**Hand-over after visit: 15 mL conical centrifuge tube with screw cap**

The customer supplies hospital and research laboratories. They measure, mix, spin, carry and freeze samples in one vessel, then throw it away. They want 50 million a year. It is a cheap product; every gram and every second counts.

**What it must do**
- Hold 15 mL closed, with at least 1 mL of air left for mixing.
- Collect solids in a small pellet at the bottom.
- Show the volume in 0.5 mL steps up to at least 12 mL, true within 3%.
- Spin daily at 4,000 x g in plain holes with a conical seat at the bottom. Some laboratories run 15,000 x g for an hour.
- Stay tight when carried upside down, when frozen at -80 °C with 12 mL inside, and briefly in boiling water, where pressure reaches about 1.5 bar.
- Open in no more than two and a half turns. The cap must still be held when pressure escapes.
- Weigh under 8 g empty.
- Take handwriting on the cap. A cap laid on its side should not roll away.

**What it must fit**
- Rack and rotor holes of 17.2 to 17.5 mm. It need not stand alone.
- Conical seats made for cones 21 to 24 mm long and 23 to 28° included.
- Rotor buckets that take 119.5 to 121 mm, cap included.
- Racks at 24 mm pitch, and capping chucks that take 21.3 to 23.5 mm and close at 0.5 N·m.

Tubes arrive sterile, irradiated in the bag. Nothing may leach into the sample. Users wipe the outside with 70% ethanol or dilute bleach.

**Our means:** clean-room moulding, extrusion, blow moulding, printing, labelling, automatic assembly and packing, with outside toolmakers and suppliers of resin, rubber parts, film and irradiation.

---

**What the brief turns into**

Three loads matter.
- **Spin.** Filled to 15 mL, the liquid stands 88 mm above the top of the cone. At 4,000 x g that gives 4,000 × 9.81 × 1,000 × 0.088 = 3.5 MPa there. At 15,000 x g it gives 13 MPa, and the 15 g of liquid bears down with 2.2 kN.
- **Boiling.** 1.5 bar on a 15 mm bore lifts the cap with 0.15 × 177 = 27 N.
- **Capping.** The chuck applies 0.5 N·m.

**Fitting 15 mL into a 17 mm hole**

1. **The barrel is 17 mm across under the neck and 15.6 mm at the cone.** This leaves 0.1 mm a side in the smallest hole. The taper is 0.45° a side, so the tube leaves a one-piece cavity with no seam down the barrel.

2. **The wall is 1.2 mm at the cone and 1.0 mm near the neck.** The bore runs from 13.2 mm to 15 mm. The cone holds 1.28 mL, the barrel 14.36 mL up to the cap's lip, and the space inside the lip 0.55 mL. That makes 16.19 mL. A 1.5 mm wall all the way up would take more than 1.5 mL from this, and 15 mL would no longer fit with its air.

3. **The rotor carries the fast spin, not the wall.** Hoop stress at the foot of the barrel is pressure × 6.6 / 1.2. That is 19 MPa at 4,000 x g, against a yield of about 30 MPa for polypropylene (PP). At 15,000 x g it is 71 MPa. Carrying that unaided needs a 2.4 mm wall at the foot, even with no margin. Such a wall cools about four times as slowly and narrows the bore there to 10.8 mm. I keep the thin wall and require a bore or adapter that fits the taper for fast runs. A tube that bursts in a plain hole spills its sample into the rotor, so before release for fast runs an adapter for wider rotor holes must be developed, tested at 15,000 x g and supplied to the laboratories that spin so fast, at the cost of an extra, reusable piece. A 17.2 mm hole has no room for one beside the neck. Until then the fast spin is missed. Which wider holes to fill, the adapter's material and wall, and how the tube comes free after an hour's run have still to be worked out; the model has no adapter.

4. **The cone is 22.5 mm long and 26.5° included, and ends in a blunt tip.** The inside narrows to a 3.4 mm floor with rounded edges, where the pellet gathers. The floor is 1.3 mm thick.

**Two resins for hot, cold and clear**

5. **The tube is clear medical PP.** Polystyrene is clearer, but it softens too near 100 °C. The PP grade must withstand irradiation.

6. **The cap is white high-density polyethylene (HDPE).** It is softer than PP, so a thin lip can give against the bore. It limits the product to short spells above 80 °C.

**Keeping it tight without a rubber ring**

7. **A plug lip inside the mouth is the main seal.** A rubber ring adds a third piece, its assembly and another material touching the sample. A flat roof pressed on the rim needs no ring, but its grip depends wholly on screwing force, which creeps away, fastest when hot. The lip presses outward by its own spring, and inside pressure adds to that.

8. **The lip is 0.18 mm larger than the bore.** Moulding holds each diameter to -0.05/+0.06 mm, so the squeeze lies between 0.07 and 0.29 mm. The nominal squeeze is 0.18 / 15.18 = 1.2% strain if the lip takes it all. The mouth flares to 15.5 mm at the rim, so the 14.98 mm nose enters freely. Full squeeze begins 2.5 mm down, near the lip's free end, where it bends most easily.

9. **A 30° cone seat stops the cap and gives a second seal.** It bears on a bevel outside the rim, while the rim's top stays 0.3 mm clear of the groove above it. HDPE shrinks more than PP, so cold loosens the lip but tightens this cone. At 0.5 N·m and friction of 0.25, the axial load is at most about 500 / (2.7 + 4.2) = 72 N, since the lip's drag takes some of the torque. The 30° cone doubles this to 144 N across the 24 mm² bevel, or about 6 MPa.

10. **The thread is 19 × 2.5 mm, single start, with two turns on the neck.** Its helix angle is about 2.5°, well below the friction angle, so it does not unscrew itself. At the tightest lip, the seal opens after 2.1 mm of lift. The remaining 2.9 mm of thread is still 1.16 turns.

**A cap for gloves, pens and chucks**

11. **Twelve flats, 22 mm across, stop a parked cap from rolling.** The rounded corners measure 22.4 mm. Five fine grooves on each flat give grip, and the flat roof takes writing.

12. **The roof is 2.0 mm thick, and 1.7 mm over the rim.** The thin ring is the weakest place. At 1.5 bar, with the roof held rigidly at the groove's outer edge, it bends at about 0.75 × 0.15 × 8.1² / 1.7² = 2.6 MPa. Hot HDPE yields at roughly 4 to 6 MPa. A 1.5 mm roof, 1.2 mm over the rim, would reach 5.1 MPa and might have no margin, and a cap that bursts in boiling water scalds. The thicker roof costs 0.08 mL of air.

**A scale that needs no aligning**

13. **The 26 ticks are moulded and then inked.** They run from 1.5 to 14 mL, each at the height where the bore holds that volume. Plain printing would have to be aligned with the tip on every tube. Raised ticks fix the height in the mould, and a roller inks their crests. They stand 0.06 mm proud; the barrel shrinks about 1.6% × 7.8 = 0.125 mm a side, so they clear the cavity. The model has no figures yet; they must be added beside the long ticks, raised and inked the same way, or users would have to count.

14. **Two shallow steps on the cone mark 0.5 and 1 mL.** They are cut 0.1 mm deep, with a ramp that slides over the edge of a rack hole.

**Making 50 million**

- **Tube: injection moulding.** The gate is at the tip, so the flow does not push the long core pin aside. The pin draws back first, while the mould is shut, and lets the barrel shrink. Two splits form the neck thread. Rim, bevel and bore carry no split line.
- **Cap: injection moulding, gated in the middle of the roof.** Pulling the core straight out would stretch the 17.3 mm thread crests by 1.7 mm, or 10%. The core therefore unscrews, while 24 notches in the skirt's inner edge keep the cap from turning.
- **Bought:** resin, ink, bags and irradiation. There are no bought parts in the tube.

**Order of assembly**

1. Mould both pieces and let them cool.
2. Treat the tube's wall, ink the ticks and cure the ink.
3. Hold the tube upright and screw the cap on from above at 0.5 N·m.
4. Check the closed height; sample each lot for leaks, volume and spin strength.
5. Bag, seal and irradiate.

**Check against the brief**

| Target | Verdict |
|---|---|
| 15 mL plus 1 mL air | Met: 1.19 mL of air |
| Small pellet | Cone and 3.4 mm floor provided; to be tested |
| Scale to 12 mL, within 3% | Marks run from 0.5 to 14 mL, but their figures are still to be added; accuracy of moulded bores to be tested |
| 4,000 x g, plain hole | 19 MPa against about 30; to be tested |
| 15,000 x g for an hour | Missed in plain holes; an adapter is still to be developed, and the tube tested in it |
| Tight upside down | To be tested |
| Frozen at -80 °C, 12 mL | Ice needs about 13.1 mL, which fits; the seal is to be tested |
| Boiling, 1.5 bar | To be tested; the roof bends at 2.6 MPa, against a hot yield of 4 to 6 |
| Opening turns | Met: 2 |
| Cap held as pressure escapes | Met: 1.16 turns left at the tightest lip |
| Under 8 g | Met: about 7 g (6.0 cm³ PP, 1.7 cm³ HDPE) |
| Writing, no rolling | Met by flat roof and flats; ink hold to be tested |
| 17.2 mm hole | Met: 17.0 mm |
| Conical seat | Met: 22.5 mm, 26.5° |
| Bucket length | Met: 120.2 mm; shrink scatter to be tested |
| Rack pitch and chuck | Met: 22.4 mm at the corners |
| 0.5 N·m closing | About 6 MPa on the seat; to be tested |
| Sterile, no leaching | No glue, liner or slip agent; to be tested |
| Ethanol and bleach | Both resins suit; ink to be tested |
| Cheap | Two mouldings; not costed. Cycle time and the number of cavities for 50 million a year are still to be worked out |

Two weak spots stay open. In deep cold a lip at its low limit may come free, leaving only the cone seat. How far both resins shrink by -80 °C must be worked out before release, and the lip made larger if it loses its squeeze. PP is also brittle at -80 °C, so frozen tubes must not be knocked; the customer has still to be asked whether the laboratories can work with that, and if not, the tube needs another resin that stays tough at -80 °C. In any rotor, the tube must sit on its cone and never hang by its cap.

design.py (build123d, millimetres) builds the pieces and their assembly, and ends with product, the parts list, where each made piece names the folder of its shop programs. Its other words: bodies: what moves as one, the first standing still; joints: a tree, each at 0 in the pose drawn; holds_by: the pair that keeps a setting, or hand, or load; stops: copies that meet at the end of a range; order: each copy with the way it comes from, and how far; show: about six seconds of the product at work; stands: false if it is held, hung or bolted down; comes_out: pulls right out; tube: a soft hose that may be pinched shut; yearly: how many are made in a year; spec: the ratings, loads, sizes and flows of such a product; tolerances: datums, sizes and fits that matter, by piece.

FILE: design.py
from math import pi, radians, tan

from build123d import *


# Tube: barrel and cone are the standard "tube 15", for rack and rotor holes of 17.2 to 17.5
LENGTH = 120.2  # with the cap on; rotor buckets take 119.5 to 121
BARREL_D = 17
KNEE_D = 15.6  # where the barrel meets the cone
KNEE_R = 8
CONE_H = 22.5
TIP_D = 5
TIP_R = 2
FLOOR = 1.3
FLOOR_D = 3.4
FLOOR_R = 0.8
KNEE_BORE = 13.2
MOUTH_D = 15
MOUTH_LEAD = 2.5  # lead-in, so deep that the lip bears near its free end
MOUTH_FLARE = 0.25

# Graduation, in mL
STEP_ML = 0.5
CONE_MARKS = [0.5, 1]
BARREL_MARKS = [1.5 + STEP_ML * k for k in range(26)]
TICK_W = 0.3
TICK_RELIEF = 0.06  # half of what the barrel shrinks off its cavity
RING_STEP = 0.1
RING_H = 0.8
RING_RAMP = 25  # from the axis: it slides over the edge of a rack hole
TICK_START = -88
LONG_ARC = 90
SHORT_ARC = 25

# Neck thread: no standard, round form 0.85 deep, right hand, one start; drawn plain and without play
THREAD_D = 19
PITCH = 2.5
TURNS = 2
COLLAR_H = 1  # plain between rim and thread
RUN_OUT = 0.5
NECK_R = 0.4

# Cap
CAP_H = 10
CAP_AF = 22
CAP_DRAFT = 2
FLATS = 12
CORNER_R = 5
EDGE_R = 1.2
GROOVES = 5  # on each flat
GROOVE_PITCH = 0.85
GROOVE_R = 0.3
GROOVE_DEPTH = 0.2
BAND_H = 1.2
CAP_TURN = 2  # where the flats stand when the cap is tight
ROOF = 2  # less RIM_GAP over the rim, where pressure in boiling water bends it most
SKIRT_BORE = 19.6  # plain lead-in below the thread
SHOULDER_R = 0.4  # where the thread ends
NOTCHES = 24  # hold the cap while its core unscrews
NOTCH_W = 1.2
NOTCH_H = 0.5

# Plug lip: its band seals in the mouth before the cap is seated, and tightens when hot
LIP_H = 3.7
LIP_WALL = 0.6
LIP_ROOT = 0.8
LIP_NOSE = 0.1  # taper that finds the mouth
LIP_ROOT_R = 0.2
SEAL_H = 3.2
SQUEEZE = 0.18  # on the diameter
SEAL_DRAFT = 0.5  # on lip and mouth
SEAL_LIMITS = [-0.05, 0.06]  # the closest that moulding holds: 0.07 to 0.29 of squeeze

# Cone seat: the cap's stop, and a second seal that shrinks onto the rim's outer bevel when cold
SEAT_ANGLE = 30  # from the axis
BEVEL_H = 0.4
SEAT_H = 0.6  # its mouth stays inside the thread's crests, so that the core unscrews
RIM_GAP = 0.3  # over the rim, so that the cone bears first at all limits

RIM_Z = LENGTH - ROOF
CAP_Z = LENGTH - CAP_H
CEILING = CAP_H - ROOF
SHOULDER = CEILING - SEAT_H
BEVEL_Z = RIM_Z - BEVEL_H
LIP_D = MOUTH_D + SQUEEZE
THREAD_TOP = RIM_Z - COLLAR_H - RUN_OUT
THREAD_END = THREAD_TOP - TURNS * PITCH
NECK_Z = THREAD_END - RUN_OUT
OUTSIDE = [(TIP_D / 2, 0), (KNEE_D / 2, CONE_H), (BARREL_D / 2, NECK_Z)]
MOUTH_END = (MOUTH_D / 2 - (LIP_H - MOUTH_LEAD) * tan(radians(SEAL_DRAFT)), RIM_Z - LIP_H)
INSIDE = [(FLOOR_D / 2, FLOOR), (KNEE_BORE / 2, CONE_H), MOUTH_END]


def radius_at(wall, z):
    """Radius of the OUTSIDE or INSIDE wall at a height."""
    (r0, z0), (r1, z1) = wall[:2] if z < CONE_H else wall[1:]
    return r0 + (r1 - r0) * (z - z0) / (z1 - z0)


def seat_radius(depth):
    """Radius of the rim's bevel and the cap's seat, so far below the rim."""
    return BARREL_D / 2 + (depth - BEVEL_H) * tan(radians(SEAT_ANGLE))


def lip_radius(depth):
    """Outer radius of the free lip, so far below the rim."""
    return LIP_D / 2 - (depth - MOUTH_LEAD) * tan(radians(SEAL_DRAFT))


def level(ml):
    """Height to which so many millilitres fill the cone, then the barrel."""
    left = ml * 1000
    for (r0, z0), (r1, z1) in zip(INSIDE, INSIDE[1:]):
        slope = (r1 - r0) / (z1 - z0)
        r = (r0**3 + 3 * slope * left / pi) ** (1 / 3)
        if r <= r1:
            return z0 + (r - r0) / slope
        left -= pi * (r1**3 - r0**3) / (3 * slope)


def make_tube():
    with BuildPart() as tube:
        with BuildSketch(Plane.XZ) as wall:
            neck = [(THREAD_D / 2, THREAD_END), (THREAD_D / 2, THREAD_TOP), (BARREL_D / 2, RIM_Z - COLLAR_H)]
            rim = [(BARREL_D / 2, BEVEL_Z), (seat_radius(0), RIM_Z)]
            lead_in = [(MOUTH_D / 2 + MOUTH_FLARE, RIM_Z), (MOUTH_D / 2, RIM_Z - MOUTH_LEAD)]
            Polygon((0, 0), *OUTSIDE, *neck, *rim, *lead_in, *INSIDE[::-1], (0, FLOOR), align=None)
            blends = {OUTSIDE[0]: TIP_R, OUTSIDE[1]: KNEE_R, OUTSIDE[2]: NECK_R, neck[-1]: NECK_R,
                      INSIDE[0]: FLOOR_R, INSIDE[1]: KNEE_R}
            for corner, radius in blends.items():
                fillet(wall.vertices().sort_by_distance(corner)[0], radius)
        revolve(axis=Axis.Z)

        # Ticks, long at whole millilitres: engraved in the cavity, they take nothing from the wall
        for marks, arc in (BARREL_MARKS[::2], SHORT_ARC), (BARREL_MARKS[1::2], LONG_ARC):
            with BuildSketch(Plane.XZ.rotated((0, 0, TICK_START))):
                with Locations([(radius_at(OUTSIDE, z), z) for z in map(level, marks)]):
                    Polygon((TICK_RELIEF, 0), (-TICK_RELIEF, TICK_W), (-TICK_RELIEF, -TICK_W), align=None)
            revolve(axis=Axis.Z, revolution_arc=arc)

        # Rings on the cone: a floor along the axis, then a ramp back to the wall
        with BuildSketch(Plane.XZ):
            rise = RING_H * tan(radians(RING_RAMP))
            with Locations([(radius_at(OUTSIDE, z) - RING_STEP, z) for z in map(level, CONE_MARKS)]):
                Polygon((0, 0), (0, -RING_H), (rise, -RING_H), (rise, RING_H), align=None)
        revolve(axis=Axis.Z, mode=Mode.SUBTRACT)
    return tube.part


def make_cap():
    with BuildPart() as cap:
        with BuildSketch():
            RegularPolygon(CAP_AF / 2, FLATS, major_radius=False, rotation=180 / FLATS)
        extrude(amount=CAP_H, taper=CAP_DRAFT)
        fillet(cap.edges().group_by(Axis.Z)[1], CORNER_R)
        fillet(cap.edges().group_by(Axis.Z)[-1], EDGE_R)

        # Grip grooves lean with the flats and run out through the top edge
        groove_x = CAP_AF / 2 - BAND_H * tan(radians(CAP_DRAFT)) + GROOVE_R - GROOVE_DEPTH
        with BuildPart(mode=Mode.PRIVATE) as grooves:
            with BuildSketch(Location((groove_x, 0, BAND_H), (0, -CAP_DRAFT, 0))):
                with GridLocations(0, GROOVE_PITCH, 1, GROOVES):
                    Circle(GROOVE_R)
            extrude(amount=CAP_H)
        with PolarLocations(0, FLATS):
            add(grooves.part, mode=Mode.SUBTRACT)

        # Lead-in, thread up to the shoulder, cone seat and plug lip
        with BuildSketch(Plane.XZ) as bore:
            skirt = [(SKIRT_BORE / 2, 0), (THREAD_D / 2, THREAD_END - CAP_Z), (THREAD_D / 2, SHOULDER)]
            seat = [(seat_radius(depth), CEILING - depth) for depth in (SEAT_H, -RIM_GAP)]
            band = [(lip_radius(depth), CEILING - depth) for depth in (-RIM_GAP, SEAL_H)]
            nose = [(LIP_D / 2 - inset, CEILING - LIP_H) for inset in (LIP_NOSE, LIP_WALL)]
            root = (LIP_D / 2 - LIP_ROOT, CEILING)
            Polygon((0, 0), *skirt, *seat, *band, *nose, root, (0, CEILING), align=None)
            blends = {skirt[-1]: SHOULDER_R, seat[-1]: LIP_ROOT_R, band[0]: LIP_ROOT_R, root: LIP_ROOT_R}
            for corner, radius in blends.items():
                fillet(bore.vertices().sort_by_distance(corner)[0], radius)
        revolve(axis=Axis.Z, mode=Mode.SUBTRACT)

        # Notches in the skirt's inner edge
        with BuildSketch():
            with PolarLocations(SKIRT_BORE / 2, NOTCHES, start_angle=180 / NOTCHES):
                Rectangle(NOTCH_W, NOTCH_W)
        extrude(amount=NOTCH_H, taper=CAP_DRAFT, mode=Mode.SUBTRACT)
    return cap.part


if __name__ == "__main__":
    assembly = Compound(children=[
        Location((0, 0, 0)) * make_tube(),  # Tube-1
        Location((0, 0, CAP_Z), (0, 0, CAP_TURN)) * make_cap(),  # Cap-1
    ])

NECK_THREAD = {"male": True, "d": THREAD_D, "pitch": PITCH, "from": [0, 0, THREAD_TOP], "to": [0, 0, THREAD_END]}
CAP_THREAD = {"male": False, "d": THREAD_D, "pitch": PITCH, "from": [0, 0, THREAD_END - CAP_Z], "to": [0, 0, SHOULDER]}
OPEN = 360 * TURNS
SEAL_Z = RIM_Z - (MOUTH_LEAD + SEAL_H) / 2
CAP_GRIP = [(CAP_AF - CAP_H * tan(radians(CAP_DRAFT))) / 2, 0, CAP_Z + CAP_H / 2]
GRIP_Z = CAP_Z - 20
TUBE_GRIP = [radius_at(OUTSIDE, GRIP_Z), 0, GRIP_Z]

product = {
    "name": "15 mL conical screw-cap centrifuge tube",
    "yearly": 50_000_000,
    "pieces": {
        "Tube": {"folder": "tube", "material": "PP medical", "finish": "clear", "threads": [NECK_THREAD]},
        "Cap": {"folder": "cap", "material": "HDPE", "finish": "white plastic", "threads": [CAP_THREAD]},
    },
    "bodies": {"tube": ["Tube-1"], "cap": ["Cap-1"]},
    # The range ends where the thread lets go; the straight lift after it has no joint
    "joints": [{"name": "cap", "type": "screw", "on": "tube", "moves": "cap", "at": [0, 0, RIM_Z], "axis": [0, 0, 1],
                "pitch": PITCH, "range": [0, OPEN], "comes_out": True, "holds_by": ["Cap-1", "Tube-1"]}],
    "stops": [{"joint": "cap", "at": 0, "between": ["Cap-1", "Tube-1"]}],
    # The cap is screwed through the last two pitches of its way in
    "order": [{"put": ["Tube-1"]}, {"put": ["Cap-1"], "from": [0, 0, 1], "travel": CAP_H}],
    "show": [{"move": {"cap": OPEN}, "seconds": 3}, {"move": {"cap": 0}, "seconds": 3}],
    "stands": False,
    "tolerances": {
        "Tube": {"features": [{"at": [MOUTH_D / 2, 0, SEAL_Z], "size": SEAL_LIMITS}]},
        "Cap": {"features": [{"at": [LIP_D / 2, 0, SEAL_Z - CAP_Z], "size": SEAL_LIMITS}]},
    },
    "spec": {
        "size": [CAP_AF, CAP_AF, LENGTH],
        "grams": 7,
        "mates": [["Tube-1", "tube 15"]],
        "wetted": ["Tube-1", "Cap-1"],
        "meets": ["water", "ethanol", "bleach"],
        "range_c": [-86, 100],  # above 80 only briefly, for the HDPE cap
        "rcf": 19500,  # only in a seat that fits both the cone and the tapered barrel
        "loads": [{"in": "Tube-1", "bar": 1.5}, {"joint": "cap", "newton_metres": 0.6}],
        "acts": [
            {"act": "tube from hole", "mate": "tube 15 hole", "grip": "Tube-1", "at": TUBE_GRIP, "by": ["weight"],
             "curve": [[0, 0.07], [60, 0.07]], "source": "worked"},
            {"act": "screw cap open", "joint": "cap", "from": 0, "to": OPEN, "grip": "Cap-1", "at": CAP_GRIP,
             "hold": "Tube-1", "by": [["Cap-1", "Tube-1"]],
             "curve": [[0, 300], [15, 200], [100, 150], [240, 5], [OPEN, 2]], "source": "lip drag worked, peak usual"},
            {"act": "lift cap off", "grip": "Cap-1", "at": CAP_GRIP, "hold": "Tube-1", "by": ["weight"],
             "curve": [[0, 0.016], [CAP_H, 0.016]], "source": "worked"},
            {"act": "pour", "grip": "Tube-1", "at": TUBE_GRIP, "by": ["weight"],
             "curve": [[0, 0], [65, 5], [110, 2]], "source": "worked"},
            {"act": "screw cap close", "joint": "cap", "from": OPEN, "to": 0, "grip": "Cap-1", "at": CAP_GRIP,
             "hold": "Tube-1", "by": [["Cap-1", "Tube-1"]],
             "curve": [[OPEN, 2], [240, 5], [100, 160], [15, 210], [0, 500]], "source": "lip drag worked, peak usual"},
            {"act": "tube into hole", "mate": "tube 15 hole", "grip": "Tube-1", "at": TUBE_GRIP, "by": ["weight"],
             "curve": [[0, -0.07], [60, -0.07]], "source": "worked"},
        ],
    },
}
